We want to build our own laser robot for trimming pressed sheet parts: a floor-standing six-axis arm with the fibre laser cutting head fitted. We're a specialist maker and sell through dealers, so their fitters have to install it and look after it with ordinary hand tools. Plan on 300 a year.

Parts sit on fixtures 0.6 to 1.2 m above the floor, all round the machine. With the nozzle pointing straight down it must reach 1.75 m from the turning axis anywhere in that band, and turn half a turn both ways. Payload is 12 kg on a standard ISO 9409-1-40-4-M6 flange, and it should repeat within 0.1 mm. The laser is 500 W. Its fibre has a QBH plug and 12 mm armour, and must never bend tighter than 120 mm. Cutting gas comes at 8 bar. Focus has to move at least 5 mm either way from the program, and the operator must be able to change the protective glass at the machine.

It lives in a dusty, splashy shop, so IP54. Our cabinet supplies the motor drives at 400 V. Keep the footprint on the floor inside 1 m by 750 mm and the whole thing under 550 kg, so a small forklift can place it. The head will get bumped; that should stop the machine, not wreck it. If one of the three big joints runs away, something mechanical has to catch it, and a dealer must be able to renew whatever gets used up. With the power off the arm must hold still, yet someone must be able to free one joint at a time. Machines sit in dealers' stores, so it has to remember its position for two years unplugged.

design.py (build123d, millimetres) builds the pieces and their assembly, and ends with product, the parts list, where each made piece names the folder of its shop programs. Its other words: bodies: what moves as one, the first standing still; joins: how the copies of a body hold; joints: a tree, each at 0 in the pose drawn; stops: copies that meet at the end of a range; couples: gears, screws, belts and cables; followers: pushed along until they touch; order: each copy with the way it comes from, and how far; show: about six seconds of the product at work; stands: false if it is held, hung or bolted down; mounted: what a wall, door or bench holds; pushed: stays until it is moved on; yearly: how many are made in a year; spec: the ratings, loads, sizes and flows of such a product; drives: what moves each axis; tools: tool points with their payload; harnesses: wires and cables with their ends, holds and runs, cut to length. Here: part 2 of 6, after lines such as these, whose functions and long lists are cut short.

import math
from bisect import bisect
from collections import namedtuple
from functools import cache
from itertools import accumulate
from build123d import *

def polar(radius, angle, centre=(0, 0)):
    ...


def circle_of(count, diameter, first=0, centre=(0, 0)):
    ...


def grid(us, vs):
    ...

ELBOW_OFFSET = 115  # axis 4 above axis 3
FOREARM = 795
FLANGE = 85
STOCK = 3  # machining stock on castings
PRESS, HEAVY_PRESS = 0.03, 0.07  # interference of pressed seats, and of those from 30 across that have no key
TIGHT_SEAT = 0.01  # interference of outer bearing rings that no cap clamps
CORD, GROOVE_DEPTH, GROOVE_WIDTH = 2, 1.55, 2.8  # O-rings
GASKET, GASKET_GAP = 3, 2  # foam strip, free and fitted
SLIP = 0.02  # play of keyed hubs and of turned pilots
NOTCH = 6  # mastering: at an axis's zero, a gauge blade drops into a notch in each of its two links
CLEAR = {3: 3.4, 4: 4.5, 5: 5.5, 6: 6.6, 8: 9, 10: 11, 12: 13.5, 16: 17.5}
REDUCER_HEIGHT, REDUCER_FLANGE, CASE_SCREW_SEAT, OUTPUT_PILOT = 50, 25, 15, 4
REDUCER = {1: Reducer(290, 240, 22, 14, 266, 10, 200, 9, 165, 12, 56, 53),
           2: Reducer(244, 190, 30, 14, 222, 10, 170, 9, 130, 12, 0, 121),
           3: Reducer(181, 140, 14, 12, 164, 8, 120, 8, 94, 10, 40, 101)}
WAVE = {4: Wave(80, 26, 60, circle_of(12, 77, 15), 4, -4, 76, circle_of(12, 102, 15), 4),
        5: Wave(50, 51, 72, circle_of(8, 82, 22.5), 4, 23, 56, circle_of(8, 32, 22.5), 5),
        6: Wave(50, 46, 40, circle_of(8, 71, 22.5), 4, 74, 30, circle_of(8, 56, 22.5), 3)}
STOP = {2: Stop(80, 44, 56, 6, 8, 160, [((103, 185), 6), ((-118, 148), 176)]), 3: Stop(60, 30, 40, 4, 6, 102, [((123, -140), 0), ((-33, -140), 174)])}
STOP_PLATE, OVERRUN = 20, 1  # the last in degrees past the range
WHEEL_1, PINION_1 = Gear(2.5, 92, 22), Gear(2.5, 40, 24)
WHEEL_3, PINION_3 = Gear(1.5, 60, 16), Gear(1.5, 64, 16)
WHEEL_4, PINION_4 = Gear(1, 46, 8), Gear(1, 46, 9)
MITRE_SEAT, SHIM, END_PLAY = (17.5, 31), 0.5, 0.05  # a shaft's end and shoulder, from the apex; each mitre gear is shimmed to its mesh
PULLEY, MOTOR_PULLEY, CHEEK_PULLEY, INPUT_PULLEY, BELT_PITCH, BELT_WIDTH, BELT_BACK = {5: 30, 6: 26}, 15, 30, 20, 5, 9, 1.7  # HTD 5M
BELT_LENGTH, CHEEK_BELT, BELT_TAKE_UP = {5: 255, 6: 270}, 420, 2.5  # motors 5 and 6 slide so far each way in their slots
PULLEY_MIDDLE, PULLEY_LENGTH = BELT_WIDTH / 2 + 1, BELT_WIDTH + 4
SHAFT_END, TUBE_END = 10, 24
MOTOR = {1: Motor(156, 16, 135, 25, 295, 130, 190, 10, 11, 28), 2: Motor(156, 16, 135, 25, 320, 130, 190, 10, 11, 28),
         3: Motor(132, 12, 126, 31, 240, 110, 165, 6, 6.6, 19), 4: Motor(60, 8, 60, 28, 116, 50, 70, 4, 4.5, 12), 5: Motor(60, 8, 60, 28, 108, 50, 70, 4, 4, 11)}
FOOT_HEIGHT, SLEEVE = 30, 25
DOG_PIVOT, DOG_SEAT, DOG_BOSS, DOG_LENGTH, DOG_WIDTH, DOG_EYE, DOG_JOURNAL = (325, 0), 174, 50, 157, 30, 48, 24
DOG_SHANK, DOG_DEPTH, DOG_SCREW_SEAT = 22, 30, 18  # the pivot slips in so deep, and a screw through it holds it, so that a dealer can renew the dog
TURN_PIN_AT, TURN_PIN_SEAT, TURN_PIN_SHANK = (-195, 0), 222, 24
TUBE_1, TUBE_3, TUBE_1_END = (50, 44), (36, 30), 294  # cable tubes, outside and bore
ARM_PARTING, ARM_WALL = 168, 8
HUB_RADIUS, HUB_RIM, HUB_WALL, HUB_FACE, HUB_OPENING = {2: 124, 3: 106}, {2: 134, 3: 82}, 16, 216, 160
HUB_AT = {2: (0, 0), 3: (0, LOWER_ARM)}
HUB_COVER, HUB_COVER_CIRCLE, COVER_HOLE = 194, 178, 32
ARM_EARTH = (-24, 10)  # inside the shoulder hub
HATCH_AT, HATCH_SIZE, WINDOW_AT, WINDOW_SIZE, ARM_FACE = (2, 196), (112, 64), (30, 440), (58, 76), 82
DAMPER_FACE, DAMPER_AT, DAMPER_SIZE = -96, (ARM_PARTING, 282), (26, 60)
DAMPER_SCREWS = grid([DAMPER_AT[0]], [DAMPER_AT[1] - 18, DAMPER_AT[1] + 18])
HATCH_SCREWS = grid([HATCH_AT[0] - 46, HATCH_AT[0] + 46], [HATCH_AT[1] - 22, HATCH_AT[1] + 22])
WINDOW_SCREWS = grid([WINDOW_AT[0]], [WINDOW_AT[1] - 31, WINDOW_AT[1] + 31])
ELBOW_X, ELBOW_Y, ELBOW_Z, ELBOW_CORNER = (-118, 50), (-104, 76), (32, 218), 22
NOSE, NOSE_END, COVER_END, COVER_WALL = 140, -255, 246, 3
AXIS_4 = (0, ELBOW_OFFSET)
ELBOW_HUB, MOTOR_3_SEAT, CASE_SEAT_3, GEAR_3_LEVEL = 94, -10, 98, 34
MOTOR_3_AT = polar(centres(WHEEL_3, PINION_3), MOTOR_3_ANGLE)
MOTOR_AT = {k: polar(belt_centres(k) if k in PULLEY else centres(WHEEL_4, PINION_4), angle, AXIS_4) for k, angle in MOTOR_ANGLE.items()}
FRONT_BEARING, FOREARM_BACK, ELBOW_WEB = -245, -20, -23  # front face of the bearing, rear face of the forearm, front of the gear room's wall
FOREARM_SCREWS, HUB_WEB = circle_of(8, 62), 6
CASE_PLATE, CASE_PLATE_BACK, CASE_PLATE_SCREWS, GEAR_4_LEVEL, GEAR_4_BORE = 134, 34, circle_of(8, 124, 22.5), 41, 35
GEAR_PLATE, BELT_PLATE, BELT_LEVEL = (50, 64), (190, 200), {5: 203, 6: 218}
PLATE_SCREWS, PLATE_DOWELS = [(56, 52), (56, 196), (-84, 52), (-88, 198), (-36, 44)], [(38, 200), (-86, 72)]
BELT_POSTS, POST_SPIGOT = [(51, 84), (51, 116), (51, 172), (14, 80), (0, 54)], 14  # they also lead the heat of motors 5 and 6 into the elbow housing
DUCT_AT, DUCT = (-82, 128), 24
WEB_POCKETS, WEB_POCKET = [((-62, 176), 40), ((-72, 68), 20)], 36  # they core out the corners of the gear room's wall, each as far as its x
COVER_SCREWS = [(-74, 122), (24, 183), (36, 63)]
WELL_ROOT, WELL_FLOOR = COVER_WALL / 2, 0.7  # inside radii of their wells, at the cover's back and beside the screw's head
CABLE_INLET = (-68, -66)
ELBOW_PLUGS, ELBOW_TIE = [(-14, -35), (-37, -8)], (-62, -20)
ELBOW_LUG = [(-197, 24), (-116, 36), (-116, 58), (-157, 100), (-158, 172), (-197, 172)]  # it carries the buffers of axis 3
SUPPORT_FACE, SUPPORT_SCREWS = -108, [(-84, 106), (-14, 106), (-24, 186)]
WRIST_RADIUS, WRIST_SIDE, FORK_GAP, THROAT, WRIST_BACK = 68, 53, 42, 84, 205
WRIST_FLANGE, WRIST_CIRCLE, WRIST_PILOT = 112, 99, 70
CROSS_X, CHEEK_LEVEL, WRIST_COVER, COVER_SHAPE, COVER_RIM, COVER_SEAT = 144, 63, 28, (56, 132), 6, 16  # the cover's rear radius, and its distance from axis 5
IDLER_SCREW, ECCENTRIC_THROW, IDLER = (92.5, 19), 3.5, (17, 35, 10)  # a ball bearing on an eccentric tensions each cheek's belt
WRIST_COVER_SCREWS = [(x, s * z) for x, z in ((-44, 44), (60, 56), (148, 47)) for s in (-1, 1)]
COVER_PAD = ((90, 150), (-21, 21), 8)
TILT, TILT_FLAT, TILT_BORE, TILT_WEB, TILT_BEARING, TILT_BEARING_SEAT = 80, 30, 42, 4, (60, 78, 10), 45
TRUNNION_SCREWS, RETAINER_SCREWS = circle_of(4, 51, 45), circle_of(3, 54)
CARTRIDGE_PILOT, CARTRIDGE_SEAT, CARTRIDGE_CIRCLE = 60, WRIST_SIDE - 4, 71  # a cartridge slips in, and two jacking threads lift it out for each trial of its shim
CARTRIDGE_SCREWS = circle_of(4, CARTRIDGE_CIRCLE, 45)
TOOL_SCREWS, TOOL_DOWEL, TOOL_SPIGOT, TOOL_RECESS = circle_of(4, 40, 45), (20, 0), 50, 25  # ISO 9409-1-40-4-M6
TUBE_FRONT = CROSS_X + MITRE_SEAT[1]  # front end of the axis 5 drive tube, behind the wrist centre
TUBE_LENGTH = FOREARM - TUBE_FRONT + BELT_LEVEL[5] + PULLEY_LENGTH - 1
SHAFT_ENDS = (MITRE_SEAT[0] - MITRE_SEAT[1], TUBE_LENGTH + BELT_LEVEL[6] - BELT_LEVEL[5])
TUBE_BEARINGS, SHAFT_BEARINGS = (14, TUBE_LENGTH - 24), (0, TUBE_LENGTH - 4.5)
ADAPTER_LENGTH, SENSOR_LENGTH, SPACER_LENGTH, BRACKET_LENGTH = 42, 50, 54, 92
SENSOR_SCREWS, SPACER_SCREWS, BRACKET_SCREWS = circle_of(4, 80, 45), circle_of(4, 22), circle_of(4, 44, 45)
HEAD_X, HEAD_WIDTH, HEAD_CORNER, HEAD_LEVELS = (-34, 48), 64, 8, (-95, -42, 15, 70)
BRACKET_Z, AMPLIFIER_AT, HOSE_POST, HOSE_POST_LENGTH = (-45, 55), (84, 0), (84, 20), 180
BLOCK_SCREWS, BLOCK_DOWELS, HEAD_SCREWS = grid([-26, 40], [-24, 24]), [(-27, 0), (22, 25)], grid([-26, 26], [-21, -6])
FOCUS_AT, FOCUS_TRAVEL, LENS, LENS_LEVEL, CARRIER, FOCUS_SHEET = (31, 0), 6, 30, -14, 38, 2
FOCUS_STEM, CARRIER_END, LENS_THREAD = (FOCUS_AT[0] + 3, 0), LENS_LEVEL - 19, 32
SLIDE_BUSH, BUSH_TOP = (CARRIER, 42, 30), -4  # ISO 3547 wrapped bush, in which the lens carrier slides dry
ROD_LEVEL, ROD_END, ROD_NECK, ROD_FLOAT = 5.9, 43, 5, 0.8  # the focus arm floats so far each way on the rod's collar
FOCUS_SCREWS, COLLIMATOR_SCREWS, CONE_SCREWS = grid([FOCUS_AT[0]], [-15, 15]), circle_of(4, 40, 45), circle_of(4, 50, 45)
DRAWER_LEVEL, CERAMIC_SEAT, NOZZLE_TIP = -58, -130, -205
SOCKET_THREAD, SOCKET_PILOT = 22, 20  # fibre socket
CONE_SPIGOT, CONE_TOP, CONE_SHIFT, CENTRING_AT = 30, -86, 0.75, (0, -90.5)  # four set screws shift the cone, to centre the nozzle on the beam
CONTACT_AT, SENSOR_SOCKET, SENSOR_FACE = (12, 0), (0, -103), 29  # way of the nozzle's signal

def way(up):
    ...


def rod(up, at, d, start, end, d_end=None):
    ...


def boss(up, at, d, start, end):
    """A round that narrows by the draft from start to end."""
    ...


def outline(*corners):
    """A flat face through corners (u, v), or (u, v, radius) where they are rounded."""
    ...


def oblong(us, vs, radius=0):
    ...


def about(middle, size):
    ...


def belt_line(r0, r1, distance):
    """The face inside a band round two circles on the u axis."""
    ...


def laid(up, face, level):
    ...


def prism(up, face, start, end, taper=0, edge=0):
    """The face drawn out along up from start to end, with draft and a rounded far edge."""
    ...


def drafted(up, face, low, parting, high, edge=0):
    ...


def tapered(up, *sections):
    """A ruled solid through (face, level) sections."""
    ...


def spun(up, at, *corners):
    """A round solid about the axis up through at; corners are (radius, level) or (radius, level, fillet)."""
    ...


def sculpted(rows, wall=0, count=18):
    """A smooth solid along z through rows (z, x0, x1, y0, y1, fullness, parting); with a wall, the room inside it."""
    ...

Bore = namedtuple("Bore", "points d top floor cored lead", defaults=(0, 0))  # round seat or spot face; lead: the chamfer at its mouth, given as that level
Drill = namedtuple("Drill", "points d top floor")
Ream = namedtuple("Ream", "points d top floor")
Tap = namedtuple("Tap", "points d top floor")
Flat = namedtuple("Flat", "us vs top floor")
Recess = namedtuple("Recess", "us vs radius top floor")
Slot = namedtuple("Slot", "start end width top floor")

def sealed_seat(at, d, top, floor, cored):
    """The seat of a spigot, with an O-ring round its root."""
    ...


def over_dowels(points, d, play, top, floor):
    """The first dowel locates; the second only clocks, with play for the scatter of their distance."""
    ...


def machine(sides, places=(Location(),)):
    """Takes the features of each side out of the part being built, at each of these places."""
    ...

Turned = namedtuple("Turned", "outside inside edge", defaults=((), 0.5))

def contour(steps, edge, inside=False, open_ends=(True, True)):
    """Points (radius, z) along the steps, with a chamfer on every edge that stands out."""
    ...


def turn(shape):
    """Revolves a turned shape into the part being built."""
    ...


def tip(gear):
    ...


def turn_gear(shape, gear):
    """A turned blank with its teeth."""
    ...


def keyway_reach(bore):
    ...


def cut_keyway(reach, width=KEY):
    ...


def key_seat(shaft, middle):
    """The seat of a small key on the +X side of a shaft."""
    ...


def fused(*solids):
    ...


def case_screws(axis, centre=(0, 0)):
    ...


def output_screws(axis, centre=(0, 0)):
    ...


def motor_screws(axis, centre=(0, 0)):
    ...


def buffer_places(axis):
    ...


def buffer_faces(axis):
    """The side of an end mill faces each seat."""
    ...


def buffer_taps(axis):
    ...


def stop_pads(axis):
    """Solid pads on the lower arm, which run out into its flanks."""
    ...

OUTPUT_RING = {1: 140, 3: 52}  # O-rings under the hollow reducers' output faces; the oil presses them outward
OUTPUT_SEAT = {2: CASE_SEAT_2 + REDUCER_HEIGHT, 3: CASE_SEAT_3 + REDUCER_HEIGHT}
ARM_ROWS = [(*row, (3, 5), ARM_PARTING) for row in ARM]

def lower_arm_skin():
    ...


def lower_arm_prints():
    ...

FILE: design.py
@cache
def lower_arm_core():
    with BuildPart() as core:
        add(sculpted(ARM_ROWS, ARM_WALL, 24))
        add([pad for axis in STOP for pad in stop_pads(axis)], mode=Mode.SUBTRACT, clean=False)
        for axis, r in HUB_RADIUS.items():
            floor = OUTPUT_SEAT[axis] + HUB_WALL + STOCK
            add(rod("+Y", HUB_AT[axis], 2 * r + 2, 60, floor + 1), mode=Mode.SUBTRACT, clean=False)
            add(spun("+Y", HUB_AT[axis], (0, floor), (r - 10, floor, 6), (r - 11, HUB_FACE - 16, 6), (0, HUB_FACE - 16)), clean=False)
        add(lower_arm_prints(), clean=False)
    return core.part


def hub_cuts(axis, up):
    at, face, inner = [HUB_AT[axis]], OUTPUT_SEAT[axis], OUTPUT_SEAT[axis] + HUB_WALL
    if up == "+Y":
        return [Bore(at, 2 * HUB_RADIUS[axis] + 4, HUB_FACE + STOCK + 1, HUB_FACE, HUB_OPENING - 10), Bore(at, HUB_OPENING, HUB_FACE, HUB_FACE - 17, HUB_OPENING - 8),
                Bore(at, REDUCER[axis].output_circle + 26, inner + STOCK + 1, inner), Tap(circle_of(6, HUB_COVER_CIRCLE, 0, at[0]), 5, HUB_FACE, HUB_FACE - 10),
                *[Tap([ARM_EARTH], 6, inner, inner - 10)] * (axis == 2)]
    pilot = face - OUTPUT_PILOT
    cuts = [Bore(at, 254 if axis == 2 else 192, pilot - (10 if axis == 2 else STOCK + 1), pilot), Bore(at, REDUCER[axis].output, pilot, face, 0, pilot),
            Drill(output_screws(axis, at[0]), CLEAR[REDUCER[axis].output_size], face, inner + STOCK + 2),
            Slot(*(polar(HUB_RADIUS[axis] + r, 0 if axis == 2 else 180, at[0]) for r in (-9, 3)), NOTCH, HUB_RIM[axis] - 1, HUB_RIM[axis] + 5)]
    return cuts + ([Bore(at, 40, face, inner + STOCK + 1), Bore(at, 47, face, face + 10, 40, face + GROOVE_DEPTH), Bore(at, OUTPUT_RING[3] + 2 * CORD, face, face + GROOVE_DEPTH, 46)] if axis == 3 else [])


LOWER_ARM_CUTS = {
    "-Y": [*hub_cuts(2, "-Y"), *hub_cuts(3, "-Y"), Recess(about(HATCH_AT[0], 126), about(HATCH_AT[1], 78), 12, ARM_FACE - STOCK - 1, ARM_FACE + 4),
           Recess(about(WINDOW_AT[0], WINDOW_SIZE[0] + 12), about(WINDOW_AT[1], WINDOW_SIZE[1] + 12), 12, ARM_FACE - STOCK - 1, ARM_FACE + 1),
           Tap(HATCH_SCREWS, 5, ARM_FACE + 4, ARM_FACE + 14), Tap(WINDOW_SCREWS, 4, ARM_FACE + 1, ARM_FACE + 11)],
    "+Y": [*hub_cuts(2, "+Y"), *hub_cuts(3, "+Y"), Recess((DAMPER_FACE - 25, DAMPER_FACE), about(DAMPER_AT[1], DAMPER_SIZE[1] + 28), 12, ARM_PARTING + 16, ARM_PARTING - 16)],
    "-X": [Tap(DAMPER_SCREWS, 5, DAMPER_FACE, DAMPER_FACE + 11)]}


def make_lower_arm():
    with BuildPart() as arm:
        add(lower_arm_skin(), clean=False)
        add(lower_arm_core(), mode=Mode.SUBTRACT, clean=False)
        machine(LOWER_ARM_CUTS)
    return arm.part


@cache
def elbow_housing_skin():
    with BuildPart() as skin:
        add(drafted("+Y", oblong((ELBOW_X[0], 120), ELBOW_Z, 28), ELBOW_Y[0], 0, ELBOW_Y[1], ELBOW_CORNER))
        add(drafted("+Y", oblong((-200, ELBOW_X[1] + 9), (0, 250)), -120, 0, 120), mode=Mode.INTERSECT)
        add(spun("+X", AXIS_4, (0, NOSE_END - 7), (NOSE / 2, NOSE_END - STOCK), (NOSE / 2 + 3, -90), (0, -90)))
        add(spun("+Y", (0, 0), (0, MOTOR_3_SEAT - STOCK), (ELBOW_HUB + 1.5, MOTOR_3_SEAT - STOCK, 6), (ELBOW_HUB + 2, 0), (ELBOW_HUB - 1, CASE_SEAT_3 + STOCK), (0, CASE_SEAT_3 + STOCK)))
        add(drafted("+Y", oblong(about(MOTOR_3_AT[0], 138), about(MOTOR_3_AT[1], 138), 12), MOTOR_3_SEAT - STOCK - 1, 0, 66, 4))
        add(prism("+Y", oblong((-98, 2), (92, 200), 12), -85, SUPPORT_FACE - STOCK, 3))
        add(drafted("+Y", outline(*ELBOW_LUG), -5, 0, STOP[3].level + STOP[3].width))
    return skin.part


@cache
def elbow_housing_prints():
    return [spun("+X", AXIS_4, (0, NOSE_END - 52), (49, NOSE_END - 48), (49, -200), (0, -200)), drafted("+Y", oblong((ELBOW_X[1] + STOCK, 125), (31, 214)), -100, 0, 77),
            boss("+Y", (0, 0), 92, 29, 135), drafted("+Y", Pos(*MOTOR_3_AT) * Face(Wire.make_circle(53)), -50, 0, 51)]


@cache
def elbow_housing_core():
    with BuildPart() as core:
        add(prism("+X", oblong((-93, 66), (42, 208), 18), ELBOW_WEB, -106, edge=16))  # its front edges follow the rounds outside
        add(prism("+Y", oblong((-86, -23), (-86, 60)), 2, 66) & rod("+Y", (0, 0), 170, 4, 64))
        add(rod("+Y", (0, 0), 116, -16, 80), mode=Mode.SUBTRACT)
        add([boss("+Y", at, 22, ELBOW_Y[0], SUPPORT_FACE + 27) for at in SUPPORT_SCREWS[::2]], mode=Mode.SUBTRACT)  # they keep the cable support's holes blind
        add(spun("+X", AXIS_4, (0, -220), (61, -220, 6), (63, -100), (44, -100), (44, 5), (0, 5)))
        add([rod("+X", AXIS_4, 107, ELBOW_WEB - 5, 60), rod("+X", AXIS_4, CASE_PLATE - 2 * STOCK, WAVE[4].seat + STOCK, 60)])
        add([rod("+X", at, WEB_POCKET, ELBOW_WEB - 5, floor) for at, floor in WEB_POCKETS])
        add(rod("+X", DUCT_AT, DUCT - 2 * STOCK, ELBOW_WEB - 5, 60))
        add(elbow_housing_prints())
    return core.part


ELBOW_HOUSING_CUTS = {
    "+Y": [Bore([(0, 0)], 196, CASE_SEAT_3 + STOCK + 1, CASE_SEAT_3, 84), *sealed_seat((0, 0), REDUCER[3].spigot, CASE_SEAT_3, CASE_SEAT_3 - 15, 86), Bore([(0, 0)], 98, CASE_SEAT_3 - 15, 30, 86),
           Bore([(0, 0)], 98, 30, 26), Bore([(0, 0)], TUBE_3[0], 26, MOTOR_3_SEAT + 3, 0, 26), Tap(case_screws(3), 8, CASE_SEAT_3, CASE_SEAT_3 - 18), *buffer_faces(3)],
    "-Y": [Recess((-110, 165), (-125, 28), 12, MOTOR_3_SEAT - STOCK - 2, MOTOR_3_SEAT), *sealed_seat(MOTOR_3_AT, MOTOR[3].spigot, MOTOR_3_SEAT, MOTOR_3_SEAT + 8, 100),
           Bore([(0, 0)], TUBE_3[1], MOTOR_3_SEAT, MOTOR_3_SEAT + 4, 0, MOTOR_3_SEAT), Tap([*motor_screws(3, MOTOR_3_AT), ELBOW_TIE], 6, MOTOR_3_SEAT, MOTOR_3_SEAT + 17),
           Tap(ELBOW_PLUGS, 10, MOTOR_3_SEAT, MOTOR_3_SEAT + 14), Drill(ELBOW_PLUGS, 7, MOTOR_3_SEAT, 28),
           Flat((-104, 8), (86, 206), SUPPORT_FACE - STOCK - 1, SUPPORT_FACE), Tap(SUPPORT_SCREWS, 8, SUPPORT_FACE, SUPPORT_FACE + 19)],
    "+X": [Recess((-120, 78), (29, 235), 12, 98, ELBOW_X[1]), Bore([AXIS_4], CASE_PLATE, ELBOW_X[1], WAVE[4].seat, 104, ELBOW_X[1]), Bore([AXIS_4], 113, WAVE[4].seat, ELBOW_WEB - 2, 104),
           Bore([MOTOR_AT[4]], tip(PINION_4) + 4, ELBOW_X[1], GEAR_4_LEVEL - 3), Drill([DUCT_AT], DUCT, ELBOW_X[1], ELBOW_WEB - 2),
           Tap([(y, z + ELBOW_OFFSET) for y, z in CASE_PLATE_SCREWS], 5, WAVE[4].seat, WAVE[4].seat - 13), Tap(PLATE_SCREWS, 6, ELBOW_X[1], ELBOW_X[1] - 14), Ream(PLATE_DOWELS, 6, ELBOW_X[1], ELBOW_X[1] - 10)],
    "-X": [Bore([AXIS_4], NOSE + 8, NOSE_END - 6, NOSE_END, 94), Bore([AXIS_4], 110, NOSE_END, FRONT_BEARING + 16.4, 96, NOSE_END),  # the bearing floats, as the gearbox locates the forearm
           Slot((66, ELBOW_OFFSET), (75, ELBOW_OFFSET), NOTCH, NOSE_END, NOSE_END + 5), Slot((70, 0), (79, 0), NOTCH, -ELBOW_HUB - 1, 4 - ELBOW_HUB)],
    "-Z": [Bore([CABLE_INLET], 30, ELBOW_Z[0] - 1, ELBOW_Z[0] + 13)]}


def make_elbow_housing():
    with BuildPart() as housing:
        add(elbow_housing_skin())
        add(elbow_housing_core(), mode=Mode.SUBTRACT)
        machine(ELBOW_HOUSING_CUTS)
        machine(buffer_taps(3), buffer_places(3))
    return housing.part


# The forearm's z runs forward from above axis 3. Its two ends are turned; cone and tube stay as cast.
FOREARM_END, FOREARM_EDGE = FOREARM - WRIST_BACK, 0.5
FOREARM_SPINDLE = [(-FOREARM_BACK, 229, WAVE[4].output_pilot - SLIP), (229, -FRONT_BEARING, 80), (-FRONT_BEARING, 257, 90)]
FOREARM_NECK = (FOREARM_END - 16, FOREARM_END - 12, 84)
FOREARM_NOSE = [(FOREARM_END - 12, FOREARM_END, WRIST_FLANGE), (FOREARM_END, FOREARM_END + 3.5, WRIST_PILOT - 0.03)]
FOREARM_CAST = [(69, 257), (69, 268, 8), (46, 298, 25), (43, FOREARM_NECK[0])]
FOREARM_CUTS = {"+Z": [Drill(circle_of(6, WRIST_CIRCLE, 30), CLEAR[6], FOREARM_END, FOREARM_END - 13)], "-Z": [Tap(FOREARM_SCREWS, 6, -FOREARM_BACK, 16 - FOREARM_BACK)],
                "+X": [Slot((0, 252), (0, 262), NOTCH, 70, 63)]}


def forearm_skin():
    back, front, collar = FOREARM_SPINDLE[0][0] - STOCK, FOREARM_NOSE[-1][1] + STOCK, FOREARM_CAST[0]
    flange = WRIST_FLANGE / 2 + STOCK
    return spun("+Z", (0, 0), (0, back - 2), (41, back + 1), (41, 222), (47, collar[1] - 14), (48, collar[1] - STOCK - 1), (collar[0], collar[1] - STOCK + 1), *FOREARM_CAST[1:],
                (flange, FOREARM_NECK[1] - 2), (flange, front - 1.5), (0, front + 3))


@cache
def forearm_core():
    return spun("+Z", (0, 0), (0, -34), (24, -30), (24, 45), (29, 65), (29, 250), (37, 275), (37, 300), (35, 555), (31, 572), (31, 645), (0, 649))


def make_forearm():
    rim, face = FOREARM_CAST[0]
    with BuildPart() as forearm:
        add(spun("+Z", (0, 0), (0, FOREARM_SPINDLE[0][0]), *contour(FOREARM_SPINDLE, FOREARM_EDGE, open_ends=(True, False)), (rim - FOREARM_EDGE, face), (rim, face + FOREARM_EDGE),
                 *FOREARM_CAST[1:], *contour([FOREARM_NECK], 0), *contour(FOREARM_NOSE, FOREARM_EDGE), (0, FOREARM_NOSE[-1][1])))
        add(forearm_core(), mode=Mode.SUBTRACT)
        machine(FOREARM_CUTS)
    return forearm.part


@cache
def wrist_housing_skin():
    with BuildPart() as skin:
        with BuildSketch(mode=Mode.PRIVATE) as side:
            with BuildLine():
                ThreePointArc((0, WRIST_RADIUS + 1), (-WRIST_RADIUS - 1, 0), (0, -WRIST_RADIUS - 1))
                FilletPolyline((0, -WRIST_RADIUS - 1), (85, -WRIST_RADIUS - 1), (198, -58), (198, 58), (85, WRIST_RADIUS + 1), (0, WRIST_RADIUS + 1), radius=32)
            make_face()
        add(drafted("+Y", side.face(), -WRIST_SIDE - STOCK, 0, WRIST_SIDE + STOCK))
        add(spun("+X", (0, 0), (0, 150), (WRIST_FLANGE / 2 - 1, 150), (WRIST_FLANGE / 2 + 0.5, 190), (WRIST_FLANGE / 2 + 0.5, WRIST_BACK + STOCK), (0, WRIST_BACK + 6)))
    return skin.part


@cache
def wrist_housing_prints():
    return [drafted("+Y", oblong((-105, THROAT + 1), about(0, 200)), -FORK_GAP, 0, FORK_GAP), drafted("+Y", Pos(CROSS_X, 0) * Face(Wire.make_circle(CARTRIDGE_PILOT / 2 - 2)), -85, 0, 85),
            spun("+X", (0, 0), (0, 170), (17, 170), (17, 240), (0, 242))]


@cache
def wrist_housing_core():
    return fused(drafted("+Y", oblong((104, 186), about(0, 100), 24), -30, 0, 30, 8), *wrist_housing_prints())


def wrist_side_cuts(s):
    """The far cheek holds the gearbox of axis 5, the near one the bearing of the trunnion."""
    face, gap, ledge, wave = s * WRIST_SIDE, s * (FORK_GAP - 1), s * CARTRIDGE_SEAT, WAVE[5]
    hub = ([Bore([(0, 0)], 94, face, wave.seat), Bore([(0, 0)], wave.pilot, wave.seat, gap, 0, wave.seat), Tap(wave.case_screws, wave.case_size, wave.seat, gap - 1)] if s > 0 else
           [Bore([(0, 0)], TILT_BEARING[1] - 4, face, gap), Bore([(0, 0)], TILT_BEARING[1] - TIGHT_SEAT, face, -TILT_BEARING_SEAT, TILT_BEARING[1] - 4, face)])
    return [Flat((-75, 215), about(0, 150), face + s * (STOCK + 1), face), *hub, Slot((-WRIST_RADIUS - 6, 0), (-WRIST_RADIUS, 0), NOTCH, face, gap),
            Bore([(CROSS_X, 0)], 82, face, ledge, CARTRIDGE_PILOT - 8), Bore([(CROSS_X, 0)], CARTRIDGE_PILOT, ledge, s * 26, CARTRIDGE_PILOT - 8, ledge), Tap([IDLER_SCREW], 5, face, face - s * 13),
            Tap([(CROSS_X + x, z) for x, z in CARTRIDGE_SCREWS], 4, ledge, ledge - s * 10), Tap(WRIST_COVER_SCREWS, 4, face, face - s * 13)]


WRIST_HOUSING_CUTS = {
    "+Y": wrist_side_cuts(1), "-Y": wrist_side_cuts(-1),
    "+X": [Flat(about(0, 120), about(0, 120), WRIST_BACK + 7, WRIST_BACK), Bore([(0, 0)], WRIST_PILOT, WRIST_BACK, WRIST_BACK - 4, 32, WRIST_BACK), Bore([(0, 0)], 43, WRIST_BACK - 4, 183, 32),
           Bore([(0, 0)], 47, WRIST_BACK - 4, WRIST_BACK - 16, 43, WRIST_BACK - 4), Tap(RETAINER_SCREWS, 3, WRIST_BACK - 4, WRIST_BACK - 13), Tap(circle_of(6, WRIST_CIRCLE, 30), 6, WRIST_BACK, WRIST_BACK - 16)]}


def make_wrist_housing():
    with BuildPart() as housing:
        add(wrist_housing_skin())
        add(wrist_housing_core(), mode=Mode.SUBTRACT)
        machine(WRIST_HOUSING_CUTS)
    return housing.part


def wrist_cover_outline(inset=0):
    return belt_line(WRIST_RADIUS - inset, COVER_SHAPE[0] - inset, COVER_SHAPE[1])


@cache
def wrist_cover_skin():
    return prism("+Z", wrist_cover_outline(), -2, WRIST_COVER, 3, 20) + prism("+Z", oblong(*COVER_PAD), WRIST_COVER - 0.5, WRIST_COVER + 1.5, 30)


def wrist_cover_hollow(end, edge=0):
    return prism("+Z", wrist_cover_outline(COVER_RIM), -2, end, 3, edge) - [rod("+Z", at, 14, -2, end, 14 + abs(end + 2) / 10) for at in WRIST_COVER_SCREWS]


def wrist_cover_print():
    return wrist_cover_hollow(-16)


def wrist_cover_core():
    return wrist_cover_hollow(WRIST_COVER - 4, 15) + wrist_cover_print()


WRIST_COVER_CUTS = {"-Z": [Flat((-75, 195), about(0, 150), -3, 0), Drill(WRIST_COVER_SCREWS, CLEAR[4], 0, WRIST_COVER - 2)], "+Z": [Bore(WRIST_COVER_SCREWS, 9, WRIST_COVER, COVER_SEAT, CLEAR[4])]}


def make_wrist_cover():
    with BuildPart() as cover:
        add(wrist_cover_skin())
        add(wrist_cover_core(), mode=Mode.SUBTRACT)
        machine(WRIST_COVER_CUTS)
    return cover.part


def rear_cover_rim(inset):
    return (ELBOW_Y[0] + inset, ELBOW_Y[1] - inset), (ELBOW_Z[0] + 1 + inset, ELBOW_Z[1] - 1 - inset), ELBOW_CORNER + 1 - inset


def rear_cover_body(inset):
    ys, zs, corner = rear_cover_rim(inset)
    with BuildPart() as body:
        add(tapered("+X", (oblong(ys, zs, corner), ELBOW_X[1] + GASKET_GAP - inset),
                    (oblong((ys[0] + 3, ys[1] - 5), (zs[0] + 3, zs[1] - 7), corner), COVER_END - inset)))
        fillet(body.faces().sort_by(Axis.X)[-1].edges(), 16 - inset)
    return body.part


def well_mouths(part):
    return [edge for wire in part.faces().sort_by(Axis.X)[-1].inner_wires() for edge in wire.edges()]


def rear_cover_room():
    with BuildPart() as room:
        add(rear_cover_body(COVER_WALL))
        add([rod("+X", at, 16, BELT_PLATE[1], COVER_END, 18.5) for at in COVER_SCREWS], mode=Mode.SUBTRACT)
        fillet(well_mouths(room), WELL_ROOT)
    return room.part


def make_rear_cover():
    floor = BELT_PLATE[1] + COVER_WALL
    with BuildPart() as cover:
        add(rear_cover_body(0))
        add([rod("+X", at, 11, floor, COVER_END, 13) for at in COVER_SCREWS], mode=Mode.SUBTRACT)
        fillet(well_mouths(cover), WELL_ROOT + COVER_WALL)
        fillet(cover.edges().filter_by_position(Axis.X, *about(floor, 1)), WELL_FLOOR)
        add(rear_cover_room(), mode=Mode.SUBTRACT)
        add([rod("+X", at, CLEAR[5], BELT_PLATE[1], COVER_END) for at in COVER_SCREWS], mode=Mode.SUBTRACT)
    return cover.part


# ---------------------------------------------------------------- turned pieces
def turned(shape, cuts=None):
    with BuildPart() as piece:
        turn(shape)
        if cuts:
            machine(cuts)
    return piece.part


def geared(shape, gear, keyway=None, cuts=None):
    with BuildPart() as piece:
        turn_gear(shape, gear)
        if keyway:
            cut_keyway(*keyway)
        if cuts:
            machine(cuts)
    return piece.part


def ring(outside, bore, length, edge=0.5):
    return Turned([(0, length, outside)], [(0, length, bore)], edge)


SLEEVE_SHAPE = ring(SLEEVE - 0.02, 17, 15)
TURN_PIN = Turned([(-30, 0, TURN_PIN_SHANK + PRESS), (0, 64, 26)], edge=1)
DOG_PIVOT_SHAPE = Turned([(-DOG_DEPTH, 0.2, DOG_SHANK - SLIP), (0.2, STOP_PLATE + 1, DOG_JOURNAL), (STOP_PLATE + 1, STOP_PLATE + 5, 32)],  # it stands on the floor of its bore
                         [(-DOG_DEPTH, DOG_SCREW_SEAT, CLEAR[8]), (DOG_SCREW_SEAT, STOP_PLATE + 5, 14)])
TUBE_1_LEVEL, TUBE_3_LEVEL, TUBE_3_LENGTH = 130, MOTOR_3_SEAT + 3, 169
TUBE_1_SHAPE, TUBE_3_SHAPE = ring(TUBE_1[0] + HEAVY_PRESS, TUBE_1[1], TUBE_1_END - TUBE_1_LEVEL, 1), ring(TUBE_3[0] + HEAVY_PRESS, TUBE_3[1], TUBE_3_LENGTH, 1)
INPUT = {1: (90, 74, 6), 3: (64, 52, 5)}  # hollow input shafts of the reducers: diameter, screw circle, thread
WHEEL_1_SHAPE = Turned([(0, 22, tip(WHEEL_1))], [(0, 3, INPUT[1][0]), (3, 14, REDUCER[1].hollow), (14, 22, 196)], 0.3)
WHEEL_3_SHAPE = Turned([(0, 16, tip(WHEEL_3))], [(0, 3, INPUT[3][0]), (3, 11, REDUCER[3].hollow), (11, 16, 68)], 0.3)
CENTRE_GEAR_CUTS = {axis: {"+Z": [Drill(circle_of(6, INPUT[axis][1]), CLEAR[INPUT[axis][2]], web, 2)]} for axis, web in ((1, 14), (3, 11))}
WHEEL_4_SHAPE = ring(tip(WHEEL_4), GEAR_4_BORE, WHEEL_4.width, 0.3)
# Pieces on axis 4 run along z from above axis 3 backward
HUB_SEAT = FOREARM_BACK + HUB_WEB
FOREARM_HUB = Turned([(FOREARM_BACK - 3, WAVE[4].face, 110)],
                     [(FOREARM_BACK - 3, FOREARM_BACK, WAVE[4].output_pilot), (FOREARM_BACK, HUB_SEAT, 48), (HUB_SEAT, WAVE[4].face, WAVE[4].output_pilot)])
FOREARM_HUB_CUTS = {"+Z": [Tap(WAVE[4].output_screws, WAVE[4].output_size, WAVE[4].face, WAVE[4].face - 10), Drill(FOREARM_SCREWS, CLEAR[6], HUB_SEAT, FOREARM_BACK - 1)]}
CASE_PLATE_SHAPE = Turned([(WAVE[4].seat, CASE_PLATE_BACK, CASE_PLATE - 2 * SLIP)], [(WAVE[4].seat, CASE_PLATE_BACK, WAVE[4].pilot)])
CASE_PLATE_CUTS = {"+Z": [Drill(points, CLEAR[d], CASE_PLATE_BACK, WAVE[4].seat - 1) for points, d in ((WAVE[4].case_screws, WAVE[4].case_size), (CASE_PLATE_SCREWS, 5))]}
TUBE_SHOULDER, TUBE_TAIL = TUBE_BEARINGS[0] + 12, TUBE_LENGTH - 14
SEAL_TRACK = (FOREARM - TUBE_FRONT + WAVE[4].face - 3, TUBE_BEARINGS[1] - 2, 27)  # ground; the seal goes on from the rear, up a cone
DRIVE_TUBE = Turned([(0, TUBE_BEARINGS[0], TUBE_END), (TUBE_BEARINGS[0], TUBE_SHOULDER, 25), (TUBE_SHOULDER, SEAL_TRACK[0], 28), SEAL_TRACK, (SEAL_TRACK[1], TUBE_BEARINGS[1], 27, 26),
                     (TUBE_BEARINGS[1], TUBE_TAIL, 25), (TUBE_TAIL, TUBE_LENGTH, TUBE_END)],
                    [(0, 5, 19 - TIGHT_SEAT), (5, TUBE_LENGTH - 5, 17), (TUBE_LENGTH - 5, TUBE_LENGTH, 19)], 0.3)
MITRE_KEY = sum(MITRE_SEAT) / 2
DRIVE_TUBE_KEYS, DRIVE_SHAFT_KEYS = (9.5, TUBE_LENGTH - 9.5), (MITRE_KEY - MITRE_SEAT[1], SHAFT_ENDS[1] - PULLEY_LENGTH / 2)
DRIVE_TUBE_CUTS = {"+X": [key_seat(TUBE_END, z) for z in DRIVE_TUBE_KEYS]}
# The drive shaft is a tube with welded journals: it whirls at 3400 rpm, a third above its top speed
SHAFT_TUBE, SHAFT_SEAMS, JOURNAL_SPIGOT = (15, 12), (12, SHAFT_BEARINGS[1] - 7), 20
DRIVE_SHAFT = Turned([(*SHAFT_SEAMS, SHAFT_TUBE[0])], [(*SHAFT_SEAMS, SHAFT_TUBE[1])], 0.3)
FRONT_JOURNAL = Turned([(SHAFT_ENDS[0], 5, SHAFT_END), (5, 7, 12), (7, SHAFT_SEAMS[0], SHAFT_TUBE[0]), (SHAFT_SEAMS[0], SHAFT_SEAMS[0] + JOURNAL_SPIGOT, SHAFT_TUBE[1] - SLIP)], edge=0.3)
FRONT_JOURNAL_CUTS = {"+X": [key_seat(SHAFT_END, DRIVE_SHAFT_KEYS[0])], "-Z": [Tap([(0, 0)], 4, SHAFT_ENDS[0], SHAFT_ENDS[0] + 12)]}
REAR_JOURNAL = Turned([(SHAFT_SEAMS[1] - JOURNAL_SPIGOT, SHAFT_SEAMS[1], SHAFT_TUBE[1] - SLIP), (SHAFT_SEAMS[1], SHAFT_BEARINGS[1] - 2, SHAFT_TUBE[0]),
                       (SHAFT_BEARINGS[1] - 2, SHAFT_BEARINGS[1], 12), (SHAFT_BEARINGS[1], SHAFT_ENDS[1], SHAFT_END)], edge=0.3)
REAR_JOURNAL_CUTS = {"+X": [key_seat(SHAFT_END, DRIVE_SHAFT_KEYS[1])]}
POST_LENGTH = BELT_PLATE[0] - GEAR_PLATE[1]
BELT_POST = Turned([(-2.5, 0, POST_SPIGOT - 0.05), (0, POST_LENGTH, 25), (POST_LENGTH, POST_LENGTH + 2.5, POST_SPIGOT - 0.05)], [(-2.5, POST_LENGTH + 2.5, 10)], 0.3)
RETAINER, RETAINER_CUTS = ring(60, 43, 3, 0.3), {"+Z": [Drill(RETAINER_SCREWS, CLEAR[3], 3, -1)]}
# Wrist pieces run along z from the wrist's middle plane outward
CROSS_NOSE, PULLEY_SEAT = CHEEK_LEVEL - 2, (CHEEK_LEVEL - 1, CHEEK_LEVEL - 1 + PULLEY_LENGTH)
CROSS_BEARINGS, CROSS_KEYS = (MITRE_SEAT[1], CROSS_NOSE - 6), (MITRE_KEY, sum(PULLEY_SEAT) / 2)


def cross_bores(start):
    return [(start, CROSS_BEARINGS[0] + 6, 24 - TIGHT_SEAT), (CROSS_BEARINGS[0] + 6, CROSS_BEARINGS[1], 21), (CROSS_BEARINGS[1], CROSS_NOSE, 24 - TIGHT_SEAT)]


CARTRIDGE = Turned([(MITRE_SEAT[1], CARTRIDGE_SEAT, CARTRIDGE_PILOT - SLIP), (CARTRIDGE_SEAT, WRIST_SIDE, 81.5), (WRIST_SIDE, CROSS_NOSE, 34)], cross_bores(MITRE_SEAT[1]))
CARTRIDGE_CUTS = {"+Z": [Drill(CARTRIDGE_SCREWS, CLEAR[4], WRIST_SIDE, CARTRIDGE_SEAT - 1), Tap(circle_of(2, CARTRIDGE_CIRCLE), 4, WRIST_SIDE, CARTRIDGE_SEAT - 2)]}
CROSS_SHAFT = Turned([(*MITRE_SEAT, SHAFT_END), (MITRE_SEAT[1], CROSS_NOSE + END_PLAY, 12), (CROSS_NOSE + END_PLAY, PULLEY_SEAT[0], 15), (*PULLEY_SEAT, SHAFT_END)], edge=0.3)
END_TAP = Tap([(0, 0)], 4, MITRE_SEAT[0], MITRE_SEAT[0] + 12)
CROSS_SHAFT_CUTS = {"+X": [key_seat(SHAFT_END, z) for z in CROSS_KEYS], "-Z": [END_TAP]}
IDLER_LEVEL = CHEEK_LEVEL + PULLEY_MIDDLE - IDLER[2] / 2
ECCENTRIC_END = IDLER_LEVEL + 8.5
ECCENTRIC = Turned([(WRIST_SIDE, IDLER_LEVEL, 22), (IDLER_LEVEL, ECCENTRIC_END, IDLER[0] - SLIP)])

ECCENTRIC_CUTS = {"+Z": [Drill([(ECCENTRIC_THROW, 0)], CLEAR[5], ECCENTRIC_END, WRIST_SIDE - 1)], "-X": [Drill([(0, WRIST_SIDE + 5)], 4, -11, -3)]}  # the cross hole takes a tommy bar
TRUNNION_END = TILT_BEARING_SEAT + TILT_BEARING[2]
TRUNNION = Turned([(TILT_FLAT - 4, TILT_FLAT, TILT_BORE - SLIP), (TILT_FLAT, TRUNNION_END, TILT_BEARING[0] - SLIP), (TRUNNION_END, CROSS_NOSE, 34)], cross_bores(TILT_FLAT - 4))
TRUNNION_CUTS = {"+Z": [Drill(TRUNNION_SCREWS, CLEAR[4], TRUNNION_END, TILT_FLAT - 1)]}
# Pieces of axis 6 and the tool run along z from the wrist centre forward
TILT_SHAPE = Turned([(-32, -20, 64, TILT), (-20, WAVE[6].seat, TILT)], [(12, 33, 30), (33, WAVE[6].seat, WAVE[6].pilot)])
TILT_FLOOR = WAVE[5].face - TILT_WEB
TILT_CUTS = {"+Y": [Bore([(0, 0)], WAVE[5].pilot + 2, TILT / 2 + 1, 27), Bore([(0, 0)], WAVE[5].output_pilot, 27, WAVE[5].face, 0, 27),
                    Drill(WAVE[5].output_screws, CLEAR[WAVE[5].output_size], WAVE[5].face, TILT_FLOOR - 1)],
             "-Y": [Bore([(0, 0)], 70, -TILT / 2 - 1, -TILT_FLAT), Bore([(0, 0)], TILT_BORE, -TILT_FLAT, TILT_FLOOR, 0, -TILT_FLAT), Tap(TRUNNION_SCREWS, 4, -TILT_FLAT, 12 - TILT_FLAT),
                    Slot((0, 42), (0, 50), NOTCH, -TILT / 2 - 1, 4 - TILT / 2)],
             "+Z": [Tap(WAVE[6].case_screws, WAVE[6].case_size, WAVE[6].seat, WAVE[6].seat - 8)]}
FLANGE_FOOT = WAVE[6].face + 4
TOOL_FLANGE = Turned([(WAVE[6].face - 2.5, WAVE[6].face, WAVE[6].output_pilot - SLIP), (WAVE[6].face, FLANGE_FOOT, 64), (FLANGE_FOOT, FLANGE, TOOL_SPIGOT)], [(FLANGE - 6, FLANGE, TOOL_RECESS)])
TOOL_FLANGE_CUTS = {"+Z": [Tap(TOOL_SCREWS, 6, FLANGE, WAVE[6].face - 2), Ream([TOOL_DOWEL], 6, FLANGE, FLANGE - 8), Drill(WAVE[6].output_screws, CLEAR[WAVE[6].output_size], FLANGE_FOOT, WAVE[6].face - 1),
                           Slot((0, -37), (0, -31), NOTCH, FLANGE_FOOT, FLANGE_FOOT - 2.5)]}
ADAPTER_END = FLANGE + ADAPTER_LENGTH
ADAPTER = Turned([(FLANGE - 5, FLANGE, TOOL_RECESS - 0.02), (FLANGE, ADAPTER_END - 10, 56), (ADAPTER_END - 10, ADAPTER_END, 94)], [(ADAPTER_END - 3, ADAPTER_END, 60)])
ADAPTER_CUTS = {"+Z": [Drill(TOOL_SCREWS, CLEAR[6], ADAPTER_END - 3, FLANGE - 1), Bore(TOOL_SCREWS, 11, ADAPTER_END - 3, FLANGE + 31, CLEAR[6]), Tap(SENSOR_SCREWS, 6, ADAPTER_END, ADAPTER_END - 13)],
                "-Z": [Ream([TOOL_DOWEL], 6, FLANGE, FLANGE + 8)]}
SPACER = Turned([(0, SPACER_LENGTH, 54), (SPACER_LENGTH, SPACER_LENGTH + 3, 36 - 0.02)], [(0, 8, 12), (8, SPACER_LENGTH + 3, 32)])
SPACER_CUTS = {"+Z": [Tap(BRACKET_SCREWS, 5, SPACER_LENGTH, SPACER_LENGTH - 14)], "-Z": [Drill(SPACER_SCREWS, CLEAR[5], 0, 9)]}
# Pieces on the beam are drawn in the head's frame
COLLIMATOR_END = HEAD_LEVELS[3] - 8 + GROOVE_DEPTH  # it presses the lens down through an O-ring
COLLIMATOR = Turned([(COLLIMATOR_END, HEAD_LEVELS[3], LENS + 0.08), (HEAD_LEVELS[3], 76, 50), (76, 150, 30)],
                    [(COLLIMATOR_END, 74, 26), (74, 130, 18), (130, 137, SOCKET_PILOT), (137, 140, SOCKET_THREAD + 1), (140, 150, SOCKET_THREAD)])
COLLIMATOR_CUTS = {"-Z": [Drill(COLLIMATOR_SCREWS, CLEAR[4], HEAD_LEVELS[3], 77)]}
CONE = Turned([(-134, -124, 36), (-124, -120, 33), (-120, -111, 40), (-111, HEAD_LEVELS[0], 60), (HEAD_LEVELS[0], CONE_TOP - 0.1, CONE_SPIGOT)],
              [(-134, CERAMIC_SEAT, 28), (CERAMIC_SEAT, CERAMIC_SEAT + GROOVE_DEPTH, 19), (CERAMIC_SEAT + GROOVE_DEPTH, CONE_TOP - 0.1, 14)])
CONE_CUTS = {"+Z": [Drill(CONE_SCREWS, 4 + 2 * CONE_SHIFT, HEAD_LEVELS[0], -112)], "-Z": [Drill([CONTACT_AT], 3, CERAMIC_SEAT, SENSOR_SOCKET[1] + 3)],
             "+X": [Bore([SENSOR_SOCKET], 10, SENSOR_FACE + 1.5, SENSOR_FACE), Tap([SENSOR_SOCKET], 6, SENSOR_FACE, SENSOR_FACE - 8), Drill([SENSOR_SOCKET], 4.2, SENSOR_FACE, CONTACT_AT[0] - 2)]}
LOCK_RING = Turned([(-141, -125, 44)], [(-141, -138, 23), (-138, -133, 37), (-133, -125, 36)])
NOZZLE = Turned([(NOZZLE_TIP, -152, 4, 15), (-152, -146, 18), (-146, -143, 12.4), (-143, -137, 14)], [(NOZZLE_TIP, -192, 2.5), (-192, -176, 4.5), (-176, -160, 6.5), (-160, -137, 9)], 0)


def make_locating_sleeve():
    return turned(SLEEVE_SHAPE)


def make_turn_stop_pin():
    return turned(TURN_PIN)


def make_dog_pivot():
    return turned(DOG_PIVOT_SHAPE)


def make_cable_tube_1():
    return turned(TUBE_1_SHAPE)


def make_cable_tube_3():
    return turned(TUBE_3_SHAPE)


def make_centre_gear_1():
    return geared(WHEEL_1_SHAPE, WHEEL_1, cuts=CENTRE_GEAR_CUTS[1])


def make_centre_gear_3():
    return geared(WHEEL_3_SHAPE, WHEEL_3, cuts=CENTRE_GEAR_CUTS[3])


def make_centre_gear_4():
    return geared(WHEEL_4_SHAPE, WHEEL_4, [keyway_reach(GEAR_4_BORE)])


def make_forearm_hub():
    return turned(FOREARM_HUB, FOREARM_HUB_CUTS)


def make_case_plate():
    return turned(CASE_PLATE_SHAPE, CASE_PLATE_CUTS)


def make_belt_post():
    return turned(BELT_POST)


def make_drive_tube():
    return turned(DRIVE_TUBE, DRIVE_TUBE_CUTS)


def make_drive_shaft():
    return turned(DRIVE_SHAFT)


def make_front_journal():
    return turned(FRONT_JOURNAL, FRONT_JOURNAL_CUTS)


def make_rear_journal():
    return turned(REAR_JOURNAL, REAR_JOURNAL_CUTS)


def make_bearing_retainer():
    return turned(RETAINER, RETAINER_CUTS)


def make_cartridge():
    return turned(CARTRIDGE, CARTRIDGE_CUTS)


def make_cross_shaft():
    return turned(CROSS_SHAFT, CROSS_SHAFT_CUTS)


def make_eccentric():
    return turned(ECCENTRIC, ECCENTRIC_CUTS)


def make_trunnion():
    return turned(TRUNNION, TRUNNION_CUTS)


def make_tilt_housing():
    return turned(TILT_SHAPE, TILT_CUTS)


def make_tool_flange():
    return turned(TOOL_FLANGE, TOOL_FLANGE_CUTS)


def make_tool_adapter():
    return turned(ADAPTER, ADAPTER_CUTS)


def make_tool_spacer():
    return turned(SPACER, SPACER_CUTS)


def make_collimator_tube():
    return turned(COLLIMATOR, COLLIMATOR_CUTS)


def make_sensor_cone():
    return turned(CONE, CONE_CUTS)


def make_lock_ring():
    return turned(LOCK_RING)


def make_nozzle():
    return turned(NOZZLE)


# ---------------------------------------------------------------- milled pieces
Block = namedtuple("Block", "up us vs radius levels")


def milled(block, cuts):
    with BuildPart() as piece:
        extrude(laid(block.up, oblong(block.us, block.vs, block.radius), block.levels[0]), block.levels[1] - block.levels[0], dir=way(block.up))
        machine(cuts)
    return piece.part


GEAR_PLATE_BLOCK = Block("+X", (ELBOW_Y[0] + 4, ELBOW_Y[1] - 4), (ELBOW_Z[0] + 5, ELBOW_Z[1] - 5), 19, GEAR_PLATE)
GEAR_PLATE_CUTS = {
    "-X": [Bore([AXIS_4], 30, GEAR_PLATE[0], GEAR_PLATE[1] + 0.5),
           Bore([MOTOR_AT[4]], MOTOR[4].spigot, GEAR_PLATE[0], GEAR_PLATE[1] + 0.5), Bore([DUCT_AT], DUCT, GEAR_PLATE[0], GEAR_PLATE[1] + 0.5), Drill(PLATE_SCREWS, CLEAR[6], GEAR_PLATE[0], GEAR_PLATE[1] + 1),
           *over_dowels(PLATE_DOWELS, 6, 0.2, GEAR_PLATE[0], GEAR_PLATE[1] + 1), Tap(motor_screws(4, MOTOR_AT[4]), 4, GEAR_PLATE[0], GEAR_PLATE[1] + 2), Tap(BELT_POSTS, 8, GEAR_PLATE[0], GEAR_PLATE[1] + 3)],
    "+X": [Bore([AXIS_4], 37, GEAR_PLATE[1], GEAR_PLATE[1] - 7, 30, GEAR_PLATE[1]), Bore(BELT_POSTS, POST_SPIGOT, GEAR_PLATE[1], GEAR_PLATE[1] - 3, 0, GEAR_PLATE[1])]}
BELT_PLATE_BLOCK = Block("+X", (-96, 64), (41, 204), 13, BELT_PLATE)
MOTOR_SLOTS = [Slot((y - BELT_TAKE_UP, z), (y + BELT_TAKE_UP, z), width, BELT_PLATE[0], BELT_PLATE[1] + 0.5)
               for k in PULLEY for points, width in (([MOTOR_AT[k]], MOTOR[5].spigot), (motor_screws(k, MOTOR_AT[k]), 5)) for y, z in points]
BELT_PLATE_CUTS = {"-X": [Bore([AXIS_4], 37, BELT_PLATE[0], BELT_PLATE[1] + 0.5, 0, BELT_PLATE[0]), Bore(BELT_POSTS, POST_SPIGOT, BELT_PLATE[0], BELT_PLATE[0] + 3, 0, BELT_PLATE[0]), *MOTOR_SLOTS,
                          Drill(BELT_POSTS, CLEAR[8], BELT_PLATE[0], BELT_PLATE[1] + 1), Tap(COVER_SCREWS, 5, BELT_PLATE[0], BELT_PLATE[1] + 2)]}
BRACKET_BACK = HEAD_X[1] + BRACKET_LENGTH
BRACKET_BLOCK = Block("+X", about(0, 68), BRACKET_Z, 8, (HEAD_X[1], BRACKET_BACK))
AMPLIFIER_SCREWS = grid([AMPLIFIER_AT[0] - 17, AMPLIFIER_AT[0] + 17], [0])
SIDE_SCREWS = grid([66, 90], [-28])  # they close two spare threads for accessories
BRACKET_CUTS = {"-X": [Recess(about(0, 42), (BRACKET_Z[0] + 7, BRACKET_Z[1] - 7), 12, HEAD_X[1], BRACKET_BACK - 10), Tap(HEAD_SCREWS, 5, HEAD_X[1], HEAD_X[1] + 16)],
                "+X": [Bore([(0, 0)], 36, BRACKET_BACK, BRACKET_BACK - 4, 0, BRACKET_BACK), Drill(BRACKET_SCREWS, CLEAR[5], BRACKET_BACK, BRACKET_BACK - 11)],
                "+Z": [Drill([AMPLIFIER_AT], 21, BRACKET_Z[1], BRACKET_Z[0] - 1), Tap(AMPLIFIER_SCREWS, 4, BRACKET_Z[1], BRACKET_Z[1] - 9), Tap([HOSE_POST], 6, BRACKET_Z[1], BRACKET_Z[1] - 12)],
                "-Y": [Tap(SIDE_SCREWS, 6, BRACKET_BLOCK.us[0], BRACKET_BLOCK.us[0] + 15)]}
LOWER_BLOCK, FOCUS_BLOCK, UPPER_BLOCK = (Block("+Z", HEAD_X, about(0, HEAD_WIDTH), HEAD_CORNER, HEAD_LEVELS[k:k + 2]) for k in range(3))
FOCUS_CEILING = HEAD_LEVELS[2] + 38 + GROOVE_DEPTH  # it presses an O-ring onto the focus motor, round its stem
UPPER_BLOCK_CUTS = {
    "+Z": [Bore([(0, 0)], 26, HEAD_LEVELS[3], HEAD_LEVELS[2] - 0.5), Bore([(0, 0)], LENS + 0.1, HEAD_LEVELS[3], HEAD_LEVELS[3] - 14, 26, HEAD_LEVELS[3]), Tap(COLLIMATOR_SCREWS, 4, HEAD_LEVELS[3], HEAD_LEVELS[3] - 12),
           Drill(BLOCK_SCREWS, CLEAR[5], HEAD_LEVELS[3], HEAD_LEVELS[2] - 1), Bore(BLOCK_SCREWS, 10, HEAD_LEVELS[3], HEAD_LEVELS[2] + 41, CLEAR[5]), Drill([FOCUS_STEM], 10.5, HEAD_LEVELS[3], 50)],
    "-Z": [Recess(about(FOCUS_AT[0], 26), about(0, 40), 6.5, HEAD_LEVELS[2], HEAD_LEVELS[2] + 8), Recess(about(FOCUS_AT[0], 26), about(0, 23), 6.5, HEAD_LEVELS[2] + 8, FOCUS_CEILING),
           Tap(FOCUS_SCREWS, 3, HEAD_LEVELS[2] + 8, HEAD_LEVELS[2] + 16), *over_dowels(BLOCK_DOWELS, 4, 0.1, HEAD_LEVELS[2], HEAD_LEVELS[2] + 6)]}
FOCUS_BLOCK_CUTS = {
    "+Z": [Bore([(0, 0)], 28, HEAD_LEVELS[2], HEAD_LEVELS[1] - 0.5), Bore([(0, 0)], CARRIER + 1, HEAD_LEVELS[2], CARRIER_END - FOCUS_TRAVEL, 28), Bore([(0, 0)], SLIDE_BUSH[1], HEAD_LEVELS[2], BUSH_TOP - SLIDE_BUSH[2], CARRIER, HEAD_LEVELS[2]),
           Recess((0, 42), about(0, 36), 10.5, HEAD_LEVELS[2], BUSH_TOP), Bore([FOCUS_AT], 13, BUSH_TOP, BUSH_TOP - 4.5),
           Tap(BLOCK_SCREWS, 5, HEAD_LEVELS[2], HEAD_LEVELS[2] - 11), Ream(BLOCK_DOWELS, 4, HEAD_LEVELS[2], HEAD_LEVELS[2] - 5)],
    "-Z": [Tap(BLOCK_SCREWS, 5, HEAD_LEVELS[1], HEAD_LEVELS[1] + 11), Ream(BLOCK_DOWELS, 4, HEAD_LEVELS[1], HEAD_LEVELS[1] + 5)],
    "-X": [Drill(HEAD_SCREWS, CLEAR[5], HEAD_X[0], 10), Bore(HEAD_SCREWS, 9.5, HEAD_X[0], HEAD_X[1] - 68, CLEAR[5])], "+X": [Drill(HEAD_SCREWS, CLEAR[5], HEAD_X[1], 5)]}
DRAWER_SCREWS, DRAWER_SLOT = grid([-16, 16], [DRAWER_LEVEL - 14]), Slot((-14, DRAWER_LEVEL), (14, DRAWER_LEVEL), 12, HEAD_X[0], 16)
GAS_INLET = (4, -78)
LOWER_BLOCK_CUTS = {
    "-Z": [Bore([(0, 0)], 20, HEAD_LEVELS[0], HEAD_LEVELS[1] + 0.5), Bore([(0, 0)], CONE_SPIGOT + 2, HEAD_LEVELS[0], CONE_TOP, 20),
           Bore([(0, 0)], 26, CONE_TOP, CONE_TOP - 0.1 + GROOVE_DEPTH, 20), Tap(CONE_SCREWS, 4, HEAD_LEVELS[0], HEAD_LEVELS[0] + 12),
           Drill(BLOCK_SCREWS, CLEAR[5], HEAD_LEVELS[0], HEAD_LEVELS[1] + 1), Bore(BLOCK_SCREWS, 10, HEAD_LEVELS[0], HEAD_LEVELS[1] - 41, CLEAR[5])],
    "+Z": [*over_dowels(BLOCK_DOWELS, 4, 0.1, HEAD_LEVELS[1], HEAD_LEVELS[1] - 6)],
    "-X": [DRAWER_SLOT, DRAWER_SLOT._replace(width=DRAWER_SLOT.width + 2 * GROOVE_WIDTH, floor=HEAD_X[0] + GROOVE_DEPTH), Tap(DRAWER_SCREWS, 4, HEAD_X[0], HEAD_X[0] + 9),
           Tap([CENTRING_AT], 4, HEAD_X[0], -14)],
    "+X": [Tap([GAS_INLET], 6, HEAD_X[1], HEAD_X[1] - 8), Drill([GAS_INLET], 5, HEAD_X[1], 0), Drill([CENTRING_AT], 6, HEAD_X[1], 33), Tap([CENTRING_AT], 4, 33, 14)],
    "-Y": [Tap([CENTRING_AT], 4, -HEAD_WIDTH / 2, -14)], "+Y": [Tap([CENTRING_AT], 4, HEAD_WIDTH / 2, 14)]}
RING_TOP, RING_NECK = LENS_LEVEL - 3 - GROOVE_DEPTH, CARRIER_END + 4  # the threaded ring holds the lens through an O-ring
CARRIER_SHAPE = Turned([(CARRIER_END, 3, CARRIER - 0.05)],
                       [(CARRIER_END, RING_NECK, LENS_THREAD), (RING_NECK, RING_NECK + 2.2, LENS_THREAD + 0.5), (RING_NECK + 2.2, LENS_LEVEL + 3, LENS + 0.1), (LENS_LEVEL + 3, 3, 24)], 0.3)
CARRIER_SCREWS = [polar(15.5, a) for a in (-35, 35)]
CARRIER_CUTS = {"+Z": [Tap(CARRIER_SCREWS, 3, 3, -5)]}
LENS_RING = Turned([(CARRIER_END, RING_NECK, LENS_THREAD), (RING_NECK, RING_TOP, LENS - 0.2)], [(CARRIER_END, RING_TOP, 25)], 0.3)
LENS_RING_CUTS = {"-Z": [Drill(circle_of(2, 28), 1.5, CARRIER_END, CARRIER_END + 2)]}  # for a pin spanner
ROD_COLLAR = Turned([(1.5, 3, 10), (3, ROD_LEVEL - 0.8, ROD_NECK)], [(1.5, ROD_LEVEL - 0.8, 3.2)], 0.1)
DRAWER_BLOCK = Block("+X", about(0, 39.9), about(DRAWER_LEVEL, 11.9), 5.9, (HEAD_X[0], 15.5))
